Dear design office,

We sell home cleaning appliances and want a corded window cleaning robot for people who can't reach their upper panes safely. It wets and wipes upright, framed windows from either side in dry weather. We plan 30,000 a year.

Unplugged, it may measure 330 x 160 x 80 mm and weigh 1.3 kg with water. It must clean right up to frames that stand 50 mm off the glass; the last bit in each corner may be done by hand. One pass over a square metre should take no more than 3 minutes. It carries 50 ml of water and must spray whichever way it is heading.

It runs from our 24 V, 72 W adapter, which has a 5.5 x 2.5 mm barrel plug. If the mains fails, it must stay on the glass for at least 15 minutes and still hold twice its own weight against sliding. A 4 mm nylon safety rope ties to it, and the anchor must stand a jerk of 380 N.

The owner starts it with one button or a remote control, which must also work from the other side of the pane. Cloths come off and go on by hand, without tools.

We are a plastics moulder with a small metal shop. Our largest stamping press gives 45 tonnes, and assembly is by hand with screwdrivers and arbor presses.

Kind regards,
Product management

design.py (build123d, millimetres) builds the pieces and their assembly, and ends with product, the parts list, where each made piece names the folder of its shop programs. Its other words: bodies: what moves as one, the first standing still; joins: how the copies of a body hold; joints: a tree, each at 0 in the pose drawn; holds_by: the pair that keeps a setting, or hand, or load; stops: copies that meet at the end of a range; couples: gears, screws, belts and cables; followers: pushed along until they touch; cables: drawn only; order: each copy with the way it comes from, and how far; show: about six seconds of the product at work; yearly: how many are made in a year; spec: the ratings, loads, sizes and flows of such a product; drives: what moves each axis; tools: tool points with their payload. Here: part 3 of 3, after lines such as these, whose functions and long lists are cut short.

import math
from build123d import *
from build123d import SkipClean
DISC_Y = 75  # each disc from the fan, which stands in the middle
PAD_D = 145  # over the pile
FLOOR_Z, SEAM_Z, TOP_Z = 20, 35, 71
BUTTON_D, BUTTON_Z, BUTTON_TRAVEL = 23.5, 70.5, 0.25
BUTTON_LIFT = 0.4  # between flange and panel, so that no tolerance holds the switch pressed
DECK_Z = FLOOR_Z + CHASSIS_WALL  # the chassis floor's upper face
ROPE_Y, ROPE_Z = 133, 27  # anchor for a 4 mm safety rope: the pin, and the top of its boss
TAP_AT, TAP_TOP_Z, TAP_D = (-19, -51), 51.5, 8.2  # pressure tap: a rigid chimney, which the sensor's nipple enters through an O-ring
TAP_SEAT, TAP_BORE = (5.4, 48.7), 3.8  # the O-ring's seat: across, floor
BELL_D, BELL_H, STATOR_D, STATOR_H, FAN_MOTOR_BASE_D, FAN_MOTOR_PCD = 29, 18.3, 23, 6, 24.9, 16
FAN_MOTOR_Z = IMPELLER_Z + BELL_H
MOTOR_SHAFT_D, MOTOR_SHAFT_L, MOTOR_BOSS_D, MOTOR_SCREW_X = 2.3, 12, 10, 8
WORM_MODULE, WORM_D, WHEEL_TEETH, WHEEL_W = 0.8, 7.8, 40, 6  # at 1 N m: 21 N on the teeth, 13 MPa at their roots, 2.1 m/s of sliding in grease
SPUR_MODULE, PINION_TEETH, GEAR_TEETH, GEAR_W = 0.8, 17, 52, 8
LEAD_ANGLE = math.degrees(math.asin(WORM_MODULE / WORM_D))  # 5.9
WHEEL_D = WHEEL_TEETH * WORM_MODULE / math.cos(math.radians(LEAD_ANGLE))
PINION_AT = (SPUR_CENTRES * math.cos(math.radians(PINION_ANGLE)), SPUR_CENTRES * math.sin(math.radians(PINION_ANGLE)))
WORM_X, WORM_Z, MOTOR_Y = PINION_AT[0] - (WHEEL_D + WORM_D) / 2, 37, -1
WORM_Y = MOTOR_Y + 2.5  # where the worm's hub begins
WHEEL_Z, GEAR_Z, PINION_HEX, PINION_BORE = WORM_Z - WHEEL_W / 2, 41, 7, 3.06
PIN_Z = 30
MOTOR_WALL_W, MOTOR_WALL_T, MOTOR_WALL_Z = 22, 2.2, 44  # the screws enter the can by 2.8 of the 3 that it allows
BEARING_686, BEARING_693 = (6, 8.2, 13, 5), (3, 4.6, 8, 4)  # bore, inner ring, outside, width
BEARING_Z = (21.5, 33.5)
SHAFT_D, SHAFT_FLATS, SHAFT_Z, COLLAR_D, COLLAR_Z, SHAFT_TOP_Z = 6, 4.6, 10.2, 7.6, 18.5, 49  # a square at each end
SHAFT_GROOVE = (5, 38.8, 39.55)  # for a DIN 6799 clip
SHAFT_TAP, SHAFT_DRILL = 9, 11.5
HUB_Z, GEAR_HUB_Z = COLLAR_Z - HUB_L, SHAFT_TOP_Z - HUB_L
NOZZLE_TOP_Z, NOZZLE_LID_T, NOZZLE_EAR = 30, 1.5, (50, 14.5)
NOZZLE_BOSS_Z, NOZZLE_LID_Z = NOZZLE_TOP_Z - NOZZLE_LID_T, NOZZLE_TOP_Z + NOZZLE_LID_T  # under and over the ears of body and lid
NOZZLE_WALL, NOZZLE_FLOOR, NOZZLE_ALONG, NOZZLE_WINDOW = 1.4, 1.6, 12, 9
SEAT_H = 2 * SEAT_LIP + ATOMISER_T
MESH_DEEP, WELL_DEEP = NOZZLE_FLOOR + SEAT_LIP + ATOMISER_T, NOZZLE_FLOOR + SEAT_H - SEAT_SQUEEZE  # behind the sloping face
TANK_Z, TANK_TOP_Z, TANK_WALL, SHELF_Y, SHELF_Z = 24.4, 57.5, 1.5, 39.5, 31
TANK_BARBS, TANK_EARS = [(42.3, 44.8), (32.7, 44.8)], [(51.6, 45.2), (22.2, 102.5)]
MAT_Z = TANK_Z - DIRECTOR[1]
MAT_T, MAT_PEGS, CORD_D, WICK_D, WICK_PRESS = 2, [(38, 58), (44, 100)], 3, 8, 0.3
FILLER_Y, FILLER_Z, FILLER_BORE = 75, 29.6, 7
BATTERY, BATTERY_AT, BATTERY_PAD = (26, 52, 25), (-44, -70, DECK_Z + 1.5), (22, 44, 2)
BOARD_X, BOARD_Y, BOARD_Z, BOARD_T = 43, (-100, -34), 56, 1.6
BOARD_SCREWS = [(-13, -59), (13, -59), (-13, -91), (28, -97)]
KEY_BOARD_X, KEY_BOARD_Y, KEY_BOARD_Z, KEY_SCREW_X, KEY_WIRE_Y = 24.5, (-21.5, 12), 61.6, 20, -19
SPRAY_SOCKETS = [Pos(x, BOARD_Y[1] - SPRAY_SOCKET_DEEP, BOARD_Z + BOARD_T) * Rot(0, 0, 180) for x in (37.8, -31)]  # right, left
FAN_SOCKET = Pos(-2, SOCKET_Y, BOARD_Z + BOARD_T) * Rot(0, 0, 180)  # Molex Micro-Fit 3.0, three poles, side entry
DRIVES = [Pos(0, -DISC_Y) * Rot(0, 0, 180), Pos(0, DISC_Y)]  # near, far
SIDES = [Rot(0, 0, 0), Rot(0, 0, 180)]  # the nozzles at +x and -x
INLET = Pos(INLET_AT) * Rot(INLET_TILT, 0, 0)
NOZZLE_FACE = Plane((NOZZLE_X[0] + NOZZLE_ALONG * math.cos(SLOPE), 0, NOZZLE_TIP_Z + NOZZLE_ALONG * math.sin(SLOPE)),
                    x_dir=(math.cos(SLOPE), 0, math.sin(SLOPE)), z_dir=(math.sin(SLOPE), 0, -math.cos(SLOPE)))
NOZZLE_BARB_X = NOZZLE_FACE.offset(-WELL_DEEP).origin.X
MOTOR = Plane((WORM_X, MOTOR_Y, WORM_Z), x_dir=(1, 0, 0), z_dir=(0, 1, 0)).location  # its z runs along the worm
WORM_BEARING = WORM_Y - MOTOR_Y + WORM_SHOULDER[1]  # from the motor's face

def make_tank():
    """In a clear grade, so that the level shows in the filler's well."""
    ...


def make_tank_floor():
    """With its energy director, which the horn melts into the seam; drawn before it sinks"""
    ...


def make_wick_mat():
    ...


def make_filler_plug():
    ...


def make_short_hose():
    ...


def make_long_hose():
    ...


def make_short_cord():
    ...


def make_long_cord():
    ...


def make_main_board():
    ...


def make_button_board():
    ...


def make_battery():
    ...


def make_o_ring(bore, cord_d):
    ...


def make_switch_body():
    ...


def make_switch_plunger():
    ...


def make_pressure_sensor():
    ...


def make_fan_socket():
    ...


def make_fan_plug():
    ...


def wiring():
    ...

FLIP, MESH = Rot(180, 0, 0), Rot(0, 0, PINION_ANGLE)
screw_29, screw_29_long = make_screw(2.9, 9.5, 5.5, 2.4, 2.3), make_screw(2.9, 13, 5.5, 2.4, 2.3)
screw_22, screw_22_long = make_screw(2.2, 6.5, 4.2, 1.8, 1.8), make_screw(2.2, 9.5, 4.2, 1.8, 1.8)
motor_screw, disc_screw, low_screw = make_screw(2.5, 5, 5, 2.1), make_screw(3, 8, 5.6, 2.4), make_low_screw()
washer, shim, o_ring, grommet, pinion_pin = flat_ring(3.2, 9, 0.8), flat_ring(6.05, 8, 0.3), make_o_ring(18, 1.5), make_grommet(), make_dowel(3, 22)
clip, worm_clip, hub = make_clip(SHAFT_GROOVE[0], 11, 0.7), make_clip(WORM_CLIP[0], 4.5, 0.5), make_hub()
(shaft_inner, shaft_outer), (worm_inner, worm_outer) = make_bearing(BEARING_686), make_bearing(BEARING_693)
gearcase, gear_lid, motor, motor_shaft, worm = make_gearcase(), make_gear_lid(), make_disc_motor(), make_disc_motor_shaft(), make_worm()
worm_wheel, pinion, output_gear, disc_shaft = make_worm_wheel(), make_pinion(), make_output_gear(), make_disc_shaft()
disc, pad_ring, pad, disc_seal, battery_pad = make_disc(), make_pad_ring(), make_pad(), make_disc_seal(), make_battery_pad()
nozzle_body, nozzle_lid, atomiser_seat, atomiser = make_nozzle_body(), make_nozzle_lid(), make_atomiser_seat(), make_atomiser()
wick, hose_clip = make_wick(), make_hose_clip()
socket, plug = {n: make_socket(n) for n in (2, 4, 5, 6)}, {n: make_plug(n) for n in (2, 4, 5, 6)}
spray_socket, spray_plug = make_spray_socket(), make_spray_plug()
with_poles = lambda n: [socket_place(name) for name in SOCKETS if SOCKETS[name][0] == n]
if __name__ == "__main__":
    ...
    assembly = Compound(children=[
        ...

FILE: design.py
        *[drive * MOTOR * motor_shaft for drive in DRIVES],  # Motor shaft
        *[drive * MOTOR * Pos(s * MOTOR_SCREW_X, 0, MOTOR_WALL_T) * motor_screw for drive in DRIVES for s in (1, -1)],  # Motor screw
        *[drive * MOTOR * Pos(0, 0, WORM_Y - MOTOR_Y) * worm for drive in DRIVES],  # Worm
        *[drive * MOTOR * Pos(0, 0, WORM_BEARING) * worm_inner for drive in DRIVES],  # Worm bearing inner
        *[drive * MOTOR * Pos(0, 0, WORM_BEARING) * worm_outer for drive in DRIVES],  # Worm bearing outer
        *[drive * MOTOR * Pos(0, 0, WORM_BEARING + BEARING_693[3]) * Rot(0, 0, 90) * worm_clip for drive in DRIVES],  # Worm clip
        *[drive * Pos(*PINION_AT, PIN_Z) * pinion_pin for drive in DRIVES],  # Pinion pin
        *[drive * Pos(*PINION_AT) * MESH * worm_wheel for drive in DRIVES],  # Worm wheel
        *[drive * Pos(*PINION_AT) * MESH * pinion for drive in DRIVES],  # Pinion
        *[drive * MESH * output_gear for drive in DRIVES],  # Output gear
        *[drive * MESH * Pos(0, 0, z) * hub for drive in DRIVES for z in (HUB_Z, GEAR_HUB_Z)],  # Hub
        *[drive * MESH * disc_shaft for drive in DRIVES],  # Disc shaft
        *[drive * Pos(0, 0, z) * shaft_inner for drive in DRIVES for z in BEARING_Z],  # Shaft bearing inner
        *[drive * Pos(0, 0, z) * shaft_outer for drive in DRIVES for z in BEARING_Z],  # Shaft bearing outer
        *[drive * Pos(0, 0, SHAFT_GROOVE[1] - 0.3) * shim for drive in DRIVES],  # Shim
        *[drive * Pos(0, 0, SHAFT_GROOVE[1]) * Rot(0, 0, 180) * clip for drive in DRIVES],  # Clip
        *[drive * disc_seal for drive in DRIVES],  # Disc seal
        *[drive * MESH * disc for drive in DRIVES],  # Disc
        *[drive * Pos(0, 0, HUB_Z - 0.8) * washer for drive in DRIVES],  # Disc washer
        *[drive * Pos(0, 0, HUB_Z - 0.8) * FLIP * disc_screw for drive in DRIVES],  # Disc screw
        *[drive * MESH * pad_ring for drive in DRIVES],  # Pad ring
        *[drive * pad for drive in DRIVES],  # Pad

        Location() * make_tank(),  # Tank-1
        Location() * make_tank_floor(),  # Tank floor-1
        Pos(0, 0, MAT_Z) * make_wick_mat(),  # Wick mat-1
        Location() * make_filler_plug(),  # Filler plug-1
        *[Pos(*at, SHELF_Z) * screw_29 for at in TANK_EARS],  # Tank screw
        *[side * nozzle_body for side in SIDES],  # Nozzle body
        *[side * wick for side in SIDES],  # Wick
        *[side * nozzle_lid for side in SIDES],  # Nozzle lid
        *[side * NOZZLE_FACE.location * Pos(0, 0, -NOZZLE_FLOOR - SEAT_H) * atomiser_seat for side in SIDES],  # Atomiser seat
        *[side * NOZZLE_FACE.location * Pos(0, 0, -MESH_DEEP) * atomiser for side in SIDES],  # Atomiser
        *[side * Pos(NOZZLE_EAR[0], s * NOZZLE_EAR[1], NOZZLE_LID_Z) * screw_22_long for side in SIDES for s in (1, -1)],  # Nozzle screw
        Location() * make_short_hose(),  # Short hose-1
        Location() * make_long_hose(),  # Long hose-1
        Location() * make_short_cord(),  # Short cord-1
        Location() * make_long_cord(),  # Long cord-1
        *[Pos(at) * hose_clip for tank_end, s in zip(TANK_BARBS, (1, -1)) for at in ((*tank_end, SHELF_Z + 1.2), (s * NOZZLE_BARB_X, 0, NOZZLE_LID_Z + 1.2))],  # Hose clip

        Pos(BATTERY_AT) * make_battery(),  # Battery-1
        *[Pos(*BATTERY_AT[:2], z) * battery_pad for z in (DECK_Z, BATTERY_AT[2] + BATTERY[2])],  # Battery pad
        Pos(0, 0, BOARD_Z) * make_main_board(),  # Main board-1
        *[Pos(*at, BOARD_Z + BOARD_T) * screw_22 for at in BOARD_SCREWS],  # Board screw
        Pos(*TAP_AT, BOARD_Z) * FLIP * make_pressure_sensor(),  # Pressure sensor-1
        Pos(*TAP_AT, TAP_SEAT[1] + 0.75) * make_o_ring(2.8, 1.5),  # Sensor O-ring-1
        *[place * socket[2] for place in with_poles(2)],  # Two-pole socket
        FAN_SOCKET * make_fan_socket(),  # Three-pole socket-1
        *[place * socket[4] for place in with_poles(4)],  # Four-pole socket
        *[place * socket[5] for place in with_poles(5)],  # Five-pole socket
        *[place * socket[6] for place in with_poles(6)],  # Six-pole socket
        *[place * spray_socket for place in SPRAY_SOCKETS],  # Spray socket
        *[place * plug[2] for place in with_poles(2)],  # Two-pole plug
        FAN_SOCKET * make_fan_plug(),  # Three-pole plug-1
        *[place * plug[4] for place in with_poles(4)],  # Four-pole plug
        *[place * plug[5] for place in with_poles(5)],  # Five-pole plug
        *[place * plug[6] for place in with_poles(6)],  # Six-pole plug
        *[place * spray_plug for place in SPRAY_SOCKETS],  # Spray plug
        Pos(0, 0, KEY_BOARD_Z) * make_button_board(),  # Button board-1
        *[Pos(s * KEY_SCREW_X, 0, KEY_BOARD_Z) * FLIP * screw_22 for s in (1, -1)],  # Button board screw
        Pos(0, 0, KEY_BOARD_Z + BOARD_T) * make_switch_body(),  # Switch-1
        Pos(0, 0, KEY_BOARD_Z + BOARD_T) * make_switch_plunger(),  # Switch plunger-1
    ])


def made(name, material, finish, **more):
    return {name: {"folder": name.lower().replace(" ", "_"), "material": material, "finish": finish, **more}}


def bought(name, what, material, finish, grams, **more):
    return {name: {"bought": what, "material": material, "finish": finish, "grams": grams, **more}}


def copies(name, first, last=None):
    return [f"{name}-{k}" for k in range(first, (last or first) + 1)]


def tapped(d, pitch, spots, z0, z1, male=False):
    return [{"male": male, "d": d, "pitch": pitch, "from": [x, y, z0], "to": [x, y, z1]} for x, y in spots]


def put(what, way=None, travel=0, **more):
    step = {"put": [what] if isinstance(what, str) else what, **more}
    return {**step, "from": list(way), "travel": travel} if way else step


ABOVE, BELOW = (0, 0, 1), (0, 0, -1)
STEP_SECONDS, WIPE, SWING = 1.2, 300, 30  # a step of the gait: degrees of the wiping and of the pivot disc
ENDS = [(1, "near", -1), (2, "far", 1)]  # copy, name, sign of y
HOSES = [("Short", 1), ("Long", 3)]  # and the first of its two clips
XH = {"Two-pole": 2, "Four-pole": 4, "Five-pole": 5, "Six-pole": 6}
CONNECTORS = [("Two-pole", 2), ("Three-pole", 1), ("Four-pole", 1), ("Five-pole", 1), ("Six-pole", 1), ("Spray", 2)]
DISC_MOTOR = "small brushed DC motor 385, 24 V, 9000 rpm, with leads and suppression capacitor soldered on"
FAN_MOTOR_NAME = "brushless outrunner motor 2306, 1750 KV, plain ground shaft 4"
SWITCH = "tactile switch 6 x 6 x 4.3, surface mount, 5 N"
WORM_BEARING_NAME = "ball bearing 693 ZZ, 3 x 8 x 4"
WHITE, DARK, BLACK = "#e9e9ec plastic", "#303032 plastic", "black plastic"


def drive_steps(n, end, s):
    along = (0, s, 0)
    return [
        {"group": f"{end} motor", "steps": [
            put([f"Disc motor-{n}", f"Motor shaft-{n}"]), put(f"Worm-{n}", along, 12)]},  # pressed to a gauge, so that the armature floats in the middle of its end play
        {"group": f"{end} cluster", "steps": [put(f"Pinion-{n}"), put(f"Worm wheel-{n}", BELOW, 8)]},
        {"group": f"{end} gear", "steps": [put(f"Hub-{2 * n}"), put(f"Output gear-{n}", ABOVE, 10)]},
        {"group": f"{end} disc", "steps": [put(f"Hub-{2 * n - 1}"), put(f"Disc-{n}", ABOVE, 14)]},
        {"group": f"{end} shaft", "steps": [  # pressed by its inner ring, with the collar on the anvil
            put(f"Disc shaft-{n}"), put([f"Shaft bearing inner-{2 * n - 1}", f"Shaft bearing outer-{2 * n - 1}"], ABOVE, 30)]},
        {"group": f"{end} drive", "steps": [
            put(f"Gearcase-{n}"), put(f"@{end} shaft", BELOW, 30),  # pressed by the bearing's outer ring
            put([f"Shaft bearing inner-{2 * n}", f"Shaft bearing outer-{2 * n}"], ABOVE, 18),  # by both rings, with collar and case on the anvil
            put(f"Shim-{n}", ABOVE, 12), put(f"Clip-{n}", (s, 0, 0), 30),
            put([f"Worm bearing inner-{n}", f"Worm bearing outer-{n}"], ABOVE, 12),
            put(f"@{end} motor", (0, -s, 0), 38), put(copies("Motor screw", 2 * n - 1, 2 * n), along, 8), put(f"Worm clip-{n}", ABOVE, 10),
            put(f"Pinion pin-{n}", ABOVE, 15),
            put(f"@{end} cluster", ABOVE, 20, lead=round(math.pi * WHEEL_D / math.tan(math.radians(LEAD_ANGLE))), at=[s * PINION_AT[0], s * (DISC_Y + PINION_AT[1]), WORM_Z]),
            put(f"@{end} gear", ABOVE, 12),  # worm and teeth now get 2 g of PAO and PTFE grease for plastics, which isn't drawn
            put(f"Gear lid-{n}", ABOVE, 22), put(copies("Lid screw", 4 * n - 3, 4 * n), ABOVE, 25)]}]


def nozzle_steps(n):
    return [{"group": f"atomiser {n}", "steps": [put(f"Atomiser-{n}"), put(f"Atomiser seat-{n}", ABOVE, 10)]},  # the seat is stretched over the rim
            {"group": f"nozzle lid {n}", "steps": [put(f"Nozzle lid-{n}"), put(f"Wick-{n}", BELOW, 20)]},
            {"group": f"nozzle {n}", "steps": [put(f"Nozzle body-{n}"), put(f"@atomiser {n}", ABOVE, 22), put(f"@nozzle lid {n}", ABOVE, 22)]}]


product = {
    "name": "Twin-disc window cleaning robot",
    "yearly": 30000,
    "pieces": {
        **made("Chassis", "PC-ABS", DARK), **made("Shell", "ABS", WHITE), **made("Top cover", "ABS", WHITE),
        **made("Panel", "PC", "#74a8a4 plastic"), **made("Button", "ABS", "#c4c4c8 plastic"),
        **made("Duct cover", "ABS", BLACK), **made("Duct gasket", "foam", "black foam"), **made("Fan gasket", "foam", "black foam"),
        **made("Fan base", "galvanised steel DX51D", "zinc steel"), **made("Fan housing", "ABS", BLACK),
        **made("Impeller", "PBT-GF30", "light grey plastic"), **made("Impeller shroud", "PBT-GF30", "light grey plastic"), **made("Impeller hub", "brass C360", "brass"),
        **made("Gearcase", "PA6-GF30", "dark grey plastic"), **made("Gear lid", "PA6-GF30", "dark grey plastic"),
        **made("Worm", "brass C360", "brass"), **made("Worm wheel", "acetal (POM)", "white plastic"),
        **made("Pinion", "sintered bronze", "bronze"), **made("Output gear", "acetal (POM)", "white plastic"), **made("Hub", "sintered stainless steel", "stainless steel"),
        **made("Disc shaft", "stainless steel 303", "stainless steel", threads=tapped(3, 0.5, [(0, 0)], SHAFT_Z, SHAFT_Z + SHAFT_TAP)),
        **made("Disc", "acetal (POM)", BLACK), **made("Pad ring", "PP", BLACK), **made("Disc seal", "rubber NBR", "black rubber"),
        **made("Tank", "ABS", "clear"), **made("Tank floor", "ABS", "clear"), **made("Filler plug", "silicone", "dark grey rubber"),
        **made("Nozzle body", "ABS", DARK), **made("Nozzle lid", "ABS", DARK), **made("Wick mat", "felt", "white felt"), **made("Atomiser seat", "silicone", "white rubber"),
        **made("Main board", "FR4", "green plastic"), **made("Button board", "FR4", "green plastic"), **made("Battery pad", "foam", "black foam"),
        **bought("Pad", "microfibre cleaning pad 145 mm with elastic hem", "fabric", "#7c7c7c fabric", 20),
        **bought("Disc motor", DISC_MOTOR, "steel", "zinc steel", 75.2, threads=tapped(2.5, 0.45, [(-MOTOR_SCREW_X, 0), (MOTOR_SCREW_X, 0)], 0, -3)),
        **bought("Motor shaft", DISC_MOTOR, "steel", "steel", 0.5),
        **bought("Fan motor base", FAN_MOTOR_NAME, "aluminium 7075", "black anodised", 4.6,
                 threads=tapped(3, 0.5, [(x * FAN_MOTOR_PCD / 2, y * FAN_MOTOR_PCD / 2) for x, y in ((1, 0), (-1, 0), (0, 1), (0, -1))], 0, 3.5)),
        **bought("Fan motor stator", FAN_MOTOR_NAME, "copper on silicon steel", "copper", 13.9),
        **bought("Fan motor bell", FAN_MOTOR_NAME, "aluminium and steel", "grey anodised", 13.5),
        **bought("Battery", "lithium-ion battery pack 14.8 V 650 mAh, four 10 C pouch cells, with 6 A protection board and thermistor", "lithium-ion cells", "#2a62b8 plastic", 65),
        **bought("Inlet", "DC barrel panel socket 5.5 x 2.5, M8, 24 V 5 A, with four crimped leads soldered on", "PBT and brass", BLACK, 2, threads=tapped(8, 0.75, [(0, 0)], 0, -7.5, True)),
        **bought("Inlet nut", "thin panel nut M8x0.75, hexagon 10, 2 thick, brass", "brass", "brass", 0.6, threads=tapped(8, 0.75, [(0, 0)], 0, 2)),
        **bought("Atomiser", "piezo mesh atomiser disc 13.8 mm, 160 kHz, 1.5 W", "stainless steel", "stainless steel", 0.5),
        **bought("Short hose", "silicone hose 5 x 8, 82 long", "silicone", "white rubber", 2.9, flexible=True),
        **bought("Long hose", "silicone hose 5 x 8, 123 long", "silicone", "white rubber", 4.3, flexible=True),
        **bought("Short cord", "polyester felt wick cord 3, 93 long", "felt", "white felt", 0.15), **bought("Long cord", "polyester felt wick cord 3, 133 long", "felt", "white felt", 0.2),
        **bought("Hose clip", "spring band hose clip 8 mm, 3 wide", "spring steel", "zinc steel", 0.25), **bought("Wick", "polyester felt wick stick 8 x 14", "felt", "white felt", 0.1),
        **bought("Worm bearing inner", WORM_BEARING_NAME, "steel", "steel", 0.3), **bought("Worm bearing outer", WORM_BEARING_NAME, "steel", "steel", 0.5),
        **bought("Pressure sensor", "pressure sensor XGZP6859D, -10 kPa, 3.3 V", "PPS", BLACK, 0.4),
        **bought("Grommet", "rubber grommet for an 8 mm hole, 8 x 5, 1.5 mm panel", "rubber", "black rubber", 0.5),
        **bought("Switch", SWITCH, "pa6", BLACK, 0.25), **bought("Switch plunger", SWITCH, "pom", "grey plastic", 0.03),
        **bought("Fan washer", "large washer ISO7093 M3, 9 x 0.8", "steel", "zinc steel", 0.35), **bought("Disc washer", "large washer ISO7093 M3, 9 x 0.8, stainless", "stainless steel", "stainless steel", 0.35),
        **bought("Fan motor screw", "ultra-low head screw M3x5, head 6 x 0.8, with nylon locking patch", "steel", "zinc steel", 0.4, threads=tapped(3, 0.5, [(0, 0)], 0, -5, True)),
        **bought("Shim", "shim ring 6 x 8 x 0.3", "steel", "steel", 0.05),  # picked from 0.2 to 0.5 to take up the shaft's end play
        **{name: entry for kind, n in XH.items() for name, entry in {
            **bought(f"{kind} socket", f"JST XH header, {n} pins, side entry, 3 A a pin", "PA66", "white plastic", 0.2 * n),
            **bought(f"{kind} plug", f"JST XH crimp housing, {n} ways, keyed", "PA66", "white plastic", 0.15 * n)}.items()},
        **bought("Spray socket", "JST PH header, 2 pins, side entry, 2 A a pin", "PA66", "white plastic", 0.2),
        **bought("Spray plug", "JST PH crimp housing, 2 ways, keyed", "PA66", "white plastic", 0.15),
        **bought("Three-pole socket", "Molex Micro-Fit 3.0 header 43650, 3 pins, side entry, 7 A a pin", "LCP", BLACK, 0.7),
        **bought("Three-pole plug", "Molex Micro-Fit 3.0 crimp housing 43645, 3 ways, keyed and latched", "PA66", BLACK, 0.7),
        **{f"{use} screw": {"bought": "TAPPING 2.9x9.5"} for use in ("Shell", "Duct", "Gearcase", "Foot", "Tank")},

        **{f"{use} screw": {"bought": "TAPPING 2.2x6.5"} for use in ("Lid", "Fan base", "Board", "Button board")},
        "Fan screw": {"bought": "TAPPING 2.9x13"}, "Motor screw": {"bought": "ISO7045 M2.5x5"},
        "Disc screw": {"bought": "ISO7045 M3x8", "finish": "stainless steel"}, "Nozzle screw": {"bought": "TAPPING 2.2x9.5"},
        "Rope pin": {"bought": "ISO2338 4x30"}, "Pinion pin": {"bought": "ISO2338 3x22"}, "Clip": {"bought": "DIN6799 5"}, "O-ring": {"bought": "ORING 18x1.5"},
        "Shaft bearing inner": {"bought": "BEARING 686"}, "Shaft bearing outer": {"bought": "BEARING 686"},
        "Worm clip": {"bought": "DIN6799 1.9"}, "Sensor O-ring": {"bought": "ORING 2.8x1.5"}},
    "bodies": {
        "body": ["Chassis-1"],
        **{f"{end} disc": [f"{name}-{n}" for name in ("Disc", "Pad ring", "Pad", "Disc shaft", "Output gear", "Shim", "Clip", "Disc washer", "Disc screw")]
           + copies("Shaft bearing inner", 2 * n - 1, 2 * n) + copies("Hub", 2 * n - 1, 2 * n) for n, end, _ in ENDS},
        **{f"{end} pinion": [f"Pinion-{n}", f"Worm wheel-{n}"] for n, end, _ in ENDS},
        **{f"{end} worm": [f"Worm-{n}", f"Motor shaft-{n}", f"Worm bearing inner-{n}", f"Worm clip-{n}"] for n, end, _ in ENDS},
        "fan": ["Fan motor bell-1", "Impeller-1", "Impeller shroud-1", "Impeller hub-1"],
        "button": ["Button-1"], "switch": ["Switch plunger-1"]},
    # The sealed bearings are a push fit on their shafts; they, the pins, wheels and gears are also shut in by shoulders, clips, case or lid
    "joins": [
        *[[f"Disc screw-{n}", f"Disc shaft-{n}", "glue"] for n in (1, 2)], *[[f"Motor screw-{k}", f"Disc motor-{(k + 1) // 2}", "glue"] for k in (1, 2, 3, 4)],  # removable thread-locker
        ["Top cover-1", "Shell-1", "snap"], ["Panel-1", "Top cover-1", "glue"], ["Rope pin-1", "Chassis-1", "press"],
        ["Duct gasket-1", "Chassis-1", "glue"], ["Fan gasket-1", "Duct cover-1", "glue"],
        ["Impeller shroud-1", "Impeller-1", "weld"], ["Impeller-1", "Impeller hub-1", "overmould"], ["Impeller hub-1", "Fan motor bell-1", "press"],
        *[join for n in (1, 2) for join in ([f"Disc-{n}", f"Hub-{2 * n - 1}", "overmould"], [f"Output gear-{n}", f"Hub-{2 * n}", "overmould"], [f"Hub-{2 * n}", f"Disc shaft-{n}", "glue"])],  # retaining compound
        ["Tank floor-1", "Tank-1", "weld"], ["Filler plug-1", "Tank-1", "press"], ["Wick mat-1", "Tank floor-1", "press"],
        ["Short hose-1", "Tank-1", "press"], ["Short hose-1", "Nozzle lid-1", "press"], ["Long hose-1", "Tank-1", "press"], ["Long hose-1", "Nozzle lid-2", "press"],
        *[[clip, f"{name} hose-1", "clamp"] for name, k in HOSES for clip in copies("Hose clip", k, k + 1)],
        ["Pressure sensor-1", "Main board-1", "solder"],
        ["Battery pad-1", "Chassis-1", "glue"], ["Battery pad-2", "Battery-1", "glue"], ["Switch-1", "Button board-1", "solder"],
        *[join for kind, count in CONNECTORS for k in range(1, count + 1) for join in ([f"{kind} socket-{k}", "Main board-1", "solder"], [f"{kind} plug-{k}", f"{kind} socket-{k}", "press"])],
        *[[f"{a}-{n}", f"{b}-{n}", how] for n in (1, 2) for a, b, how in (
            ("Worm", "Motor shaft", "press"), ("Worm bearing inner", "Worm", "press"), ("Pinion pin", "Gearcase", "press"),
            ("Worm wheel", "Pinion", "press"), ("Wick", "Nozzle lid", "press"), ("Pad ring", "Disc", "snap"), ("Pad", "Pad ring", "press"))],
        *[[f"Disc seal-{n}", "Chassis-1", "glue"] for n in (1, 2)],
        *[[f"Shaft bearing {ring}-{k}", f"{seat}-{(k + 1) // 2}", "press"] for k in (1, 2, 3, 4) for ring, seat in (("outer", "Gearcase"), ("inner", "Disc shaft"))]],
    "joints": [
        *[joint for _, end, s in ENDS for joint in (
            {"name": f"{end} disc", "type": "hinge", "on": "body", "moves": f"{end} disc", "at": [0, s * DISC_Y, BEARING_Z[0] + 2.5], "axis": [0, 0, 1]},
            {"name": f"{end} pinion", "type": "hinge", "on": "body", "moves": f"{end} pinion", "at": [s * PINION_AT[0], s * (DISC_Y + PINION_AT[1]), GEAR_Z], "axis": [0, 0, 1]},
            {"name": f"{end} worm", "type": "hinge", "on": "body", "moves": f"{end} worm", "at": [s * WORM_X, s * (DISC_Y + MOTOR_Y), WORM_Z], "axis": [0, s, 0]})],
        {"name": "fan", "type": "hinge", "on": "body", "moves": "fan", "at": [0, 0, FAN_MOTOR_Z - 8], "axis": [0, 0, 1]},
        {"name": "button", "type": "slide", "on": "body", "moves": "button", "at": [0, 0, BUTTON_Z], "axis": [0, 0, -1], "range": [-BUTTON_LIFT, BUTTON_TRAVEL], "holds_by": "hand"},
        {"name": "switch", "type": "slide", "on": "body", "moves": "switch", "at": [0, 0, KEY_BOARD_Z + BOARD_T + 3], "axis": [0, 0, -1], "range": [0, BUTTON_TRAVEL]}],
    "followers": [{"joint": "switch", "between": ["Switch plunger-1", "Button-1"], "toward": -1}],  # the switch's dome returns the button
    "stops": [{"joint": "button", "at": -BUTTON_LIFT, "between": ["Button-1", "Panel-1"]}, {"joint": "button", "at": BUTTON_TRAVEL, "between": ["Button-1", "Switch plunger-1"]},
              {"joint": "switch", "at": BUTTON_TRAVEL, "between": ["Switch plunger-1", "Switch-1"]}],
    "couples": [couple for n, end, _ in ENDS for couple in (
        {"follows": f"{end} pinion", "drive": f"{end} disc", "ratio": -GEAR_TEETH / PINION_TEETH, "between": [f"Pinion-{n}", f"Output gear-{n}"]},
        {"follows": f"{end} worm", "drive": f"{end} pinion", "ratio": WHEEL_TEETH, "between": [f"Worm-{n}", f"Worm wheel-{n}"]})],
    # Gait: both motors run in every step, the same way round. The wiping disc turns at 252 deg/s and its drag swings the body at 25 deg/s; the pivot disc is
    # driven at those 25 deg/s, so that its pad stands on the glass and its grip pushes too. Then they change parts and turn the other way.
    # Discs: 122 to 1 at 55 % efficiency in grease; 15 mN m and 0.7 A give 1 N m at 42 rpm, the driver's limit of 1.35 A gives 2 N m. Pad and lip seal take 0.97.
    # The worm's mesh loses 3.4 W while its disc wipes and 0.1 while it pivots, in a case that the fan's exhaust sweeps.
    # Fan: 5.5 mN m an ampere; 2.9 A give 0.013 N m at 21,000 rpm, 3.3 A give 0.015. At 80 kHz and 25 uH the crests are 4.8 A, under its controller's limit of 8 A.
    "drives": [*[{"joint": f"{end} disc", "by": [f"Disc motor-{n}", f"Motor shaft-{n}"], "rated": 1, "peak": 2, "speed": 252} for n, end, _ in ENDS],
               {"joint": "fan", "by": ["Fan motor stator-1", "Fan motor bell-1"], "rated": 0.013, "peak": 0.015, "speed": 126000}],
    "tools": [{"on": "Tank-1", "at": [44, 78, 40], "payload_kg": 0.05}],
    # Rails, all on the main board:
    #   VIN   24 V 3 A from the adapter: inlet > two red and two black 1.4 mm leads > J1 (6 A) > fuse F1
    #         In work: fan 1.55 A, wiping disc 0.7, pivot disc 0.3 at most, one atomiser 0.07, charger 0.15, logic 0.03: 2.8 A
    #         When a disc works harder, the controller pauses the charger and slows that disc, so that it takes 1.05 A at most and the sum stays within 3 A
    #   BAT   14.8 V 6 A from the pack, which U3 charges at 0.15 A: two red, a white (thermistor) and two black leads > J2 (6 A) > fuse F2 > switch Q3
    #         The controller closes Q3 only while the fan runs, so a robot that is put away takes nothing from its pack.
    #         It gauges the pack and refuses to start below 8 Wh.
    #         When the mains fails it stops discs and spray and holds 2.6 kPa: 19,500 rpm need 11.9 V at the pack and 29 W (2 A), for 20 minutes
    #   VM    VIN or BAT, whichever is higher, through D1 and D2 (5 A each): all drivers. Three polymer capacitors of 1.3 A each bear the fan's 1.6 A of ripple
    #   +3V3  0.2 A from VM through U2: controller U1, inertial sensor U7, pressure sensor U8, button board
    # Loads:
    #   near and far disc motor   H-bridges U4 and U5, limited to 1.35 A > J3 and J4 > 1.2 mm leads; their shunts tell the controller of a window frame
    #   fan motor                 sensorless motor controller U6 and three half bridges Q5 to Q10 (8 milliohm each: 0.5 W lost in all) > J5 (7 A) > three 1.5 mm leads
    #   right and left atomiser   Q1 with L2 and Q2 with L3, each on a timer of its own > J6 and J7 (PH, where the motors have XH) > 0.7 mm leads, which the atomisers are bought with
    #   button, lamps, receiver   J8 > six-way ribbon. The remote is a 433 MHz radio, which is heard through the pane and from any side.
    #                             A short press stops discs and spray, a long one the fan too, and opens Q3
    # Each disc motor has a suppression capacitor across its tags, which is left out
    # There is no brake and no encoder: the inertial sensor measures the swing, and the controller sets the pivot disc's speed by it.
    "cables": wiring(),
    "order": [
        *[step for end in ENDS for step in drive_steps(*end)],
        {"group": "duct", "steps": [
            put("Duct cover-1"), put(copies("O-ring", 1, 2), ABOVE, 8), put("Sensor O-ring-1", ABOVE, 6), put("@near drive", ABOVE, 30), put("@far drive", ABOVE, 30), put(copies("Gearcase screw", 1, 6), BELOW, 20)]},
        {"group": "wheel", "steps": [put("Impeller hub-1"), put("Impeller-1", ABOVE, 8), put("Impeller shroud-1", BELOW, 5)]},
        {"group": "rotor", "steps": [put(["Fan motor base-1", "Fan motor stator-1", "Fan motor bell-1"]), put("@wheel", BELOW, 10)]},  # pressed against the shaft's free end, then balanced
        {"group": "fan", "steps": [
            put("Fan housing-1"), put("@rotor", BELOW, 30), put(copies("Fan motor screw", 1, 4), ABOVE, 8),
            put("Fan base-1", BELOW, 10), put(copies("Fan base screw", 1, 2), BELOW, 8), put(copies("Grommet", 1, 4), ABOVE, 8)]},
        *nozzle_steps(1), *nozzle_steps(2),
        {"group": "tank floor", "steps": [put("Tank floor-1"), put("Wick mat-1", ABOVE, 5)]},
        {"group": "tank", "steps": [put("Tank-1"), put("@tank floor", BELOW, 5)]},
        *[{"group": f"{name.lower()} hose", "steps": [put(f"{name} hose-1"), put(f"{name} cord-1", in_place="threaded"), put(copies("Hose clip", k, k + 1), BELOW, 12)]} for name, k in HOSES],
        {"group": "main board", "steps": [
            put("Main board-1"), put("Pressure sensor-1", BELOW, 5), put([name for kind, count in CONNECTORS for name in copies(f"{kind} socket", 1, count)], ABOVE, 6)]},
        {"group": "shell", "steps": [put("Shell-1"), put("Inlet-1", tuple(Plane(INLET).z_dir), 16), put("Inlet nut-1", tuple(-Plane(INLET).z_dir), 12)]},
        {"group": "button board", "steps": [put("Button board-1"), put(["Switch-1", "Switch plunger-1"], ABOVE, 5)]},
        {"group": "cover", "steps": [
            put("Top cover-1"), put("Panel-1", ABOVE, 10), put("Button-1", BELOW, 12), put("@button board", BELOW, 10), put(copies("Button board screw", 1, 2), BELOW, 8)]},
        *[{"group": f"{end} pad", "steps": [put(f"Pad ring-{n}"), put(f"Pad-{n}", BELOW, 20)]} for n, end, _ in ENDS],
        put("Chassis-1"), put("Rope pin-1", ABOVE, 25), put("Duct gasket-1", ABOVE, 25), put("@duct", ABOVE, 40),
        put(copies("Duct screw", 1, 2) + copies("Foot screw", 1, 2), ABOVE, 35),
        put("Fan gasket-1", ABOVE, 30), put("@fan", ABOVE, 35), put(copies("Fan washer", 1, 4), ABOVE, 30), put(copies("Fan screw", 1, 4), ABOVE, 40),
        put("@nozzle 1", ABOVE, 55), put("@nozzle 2", ABOVE, 55), put(copies("Nozzle screw", 1, 4), ABOVE, 40),
        put("@tank", ABOVE, 40), put(copies("Tank screw", 1, 2), ABOVE, 40), put("@short hose", ABOVE, 35), put("@long hose", ABOVE, 35),
        put("Battery pad-1", ABOVE, 40), put("Battery-1", ABOVE, 40), put("Battery pad-2", ABOVE, 15),
        put("@main board", ABOVE, 20), put(copies("Board screw", 1, 4), ABOVE, 15),
        put(copies("Two-pole plug", 1, 2) + copies("Spray plug", 1, 2) + ["Three-pole plug-1"], (0, 1, 0), 7), put("Four-pole plug-1", (1, 0, 0), 7), put("Five-pole plug-1", (-1, 0, 0), 7),
        put("@shell", ABOVE, 45), put(copies("Shell screw", 1, 6), BELOW, 50), put("Six-pole plug-1", (0, 1, 0), 7), put("@cover", ABOVE, 15), put("Filler plug-1", (1, 0, 0), 10),
        put(copies("Disc seal", 1, 2), BELOW, 15), put("@near disc", BELOW, 15), put("@far disc", BELOW, 15), put(copies("Disc washer", 1, 2), BELOW, 5), put(copies("Disc screw", 1, 2), BELOW, 12),
        put("@near pad", BELOW, 15), put("@far pad", BELOW, 15)],
    "show": [
        {"move": {"button": BUTTON_TRAVEL}, "seconds": 0.3}, {"move": {"button": 0, "fan": 720}, "seconds": 0.7},
        *[{"move": {"fan": 2160 + 1440 * k, "near disc": near, "far disc": far}, "seconds": STEP_SECONDS, "steady": True} for k, (near, far) in enumerate(
            [(WIPE, SWING), (WIPE - SWING, SWING - WIPE), (2 * WIPE - SWING, 2 * SWING - WIPE), (2 * (WIPE - SWING), 2 * (SWING - WIPE))])]],
    "spec": {
        "size": [PAD_D, 2 * DISC_Y + PAD_D, TOP_Z], "grams": 1114, "volts": 24, "watts": 72,
        "loads": [*[{"joint": f"{end} disc", "newton_metres": 1} for _, end, _ in ENDS],
                  {"on": "Rope pin-1", "newtons": 380, "way": [0, 1, 0], "at": [0, ROPE_Y, (ROPE_Z + SEAM_Z) / 2]}],  # the jerk when a nylon rope stops a fall of its own length
        "flows": [*[{"of": "air", "bar": 0.03, "in": [30, s * DISC_Y, 8], "out": [34, 0, FLOOR_Z + 1], "bore": 2} for s in (1, -1)],
                  *[{"of": "water", "bar": 0.003, "in": [44, FILLER_Y, FILLER_Z], "out": [s * NOZZLE_BARB_X, WICK_D / 2 + 0.6, FLOOR_Z], "bore": 0.8} for s in (1, -1)]]}}
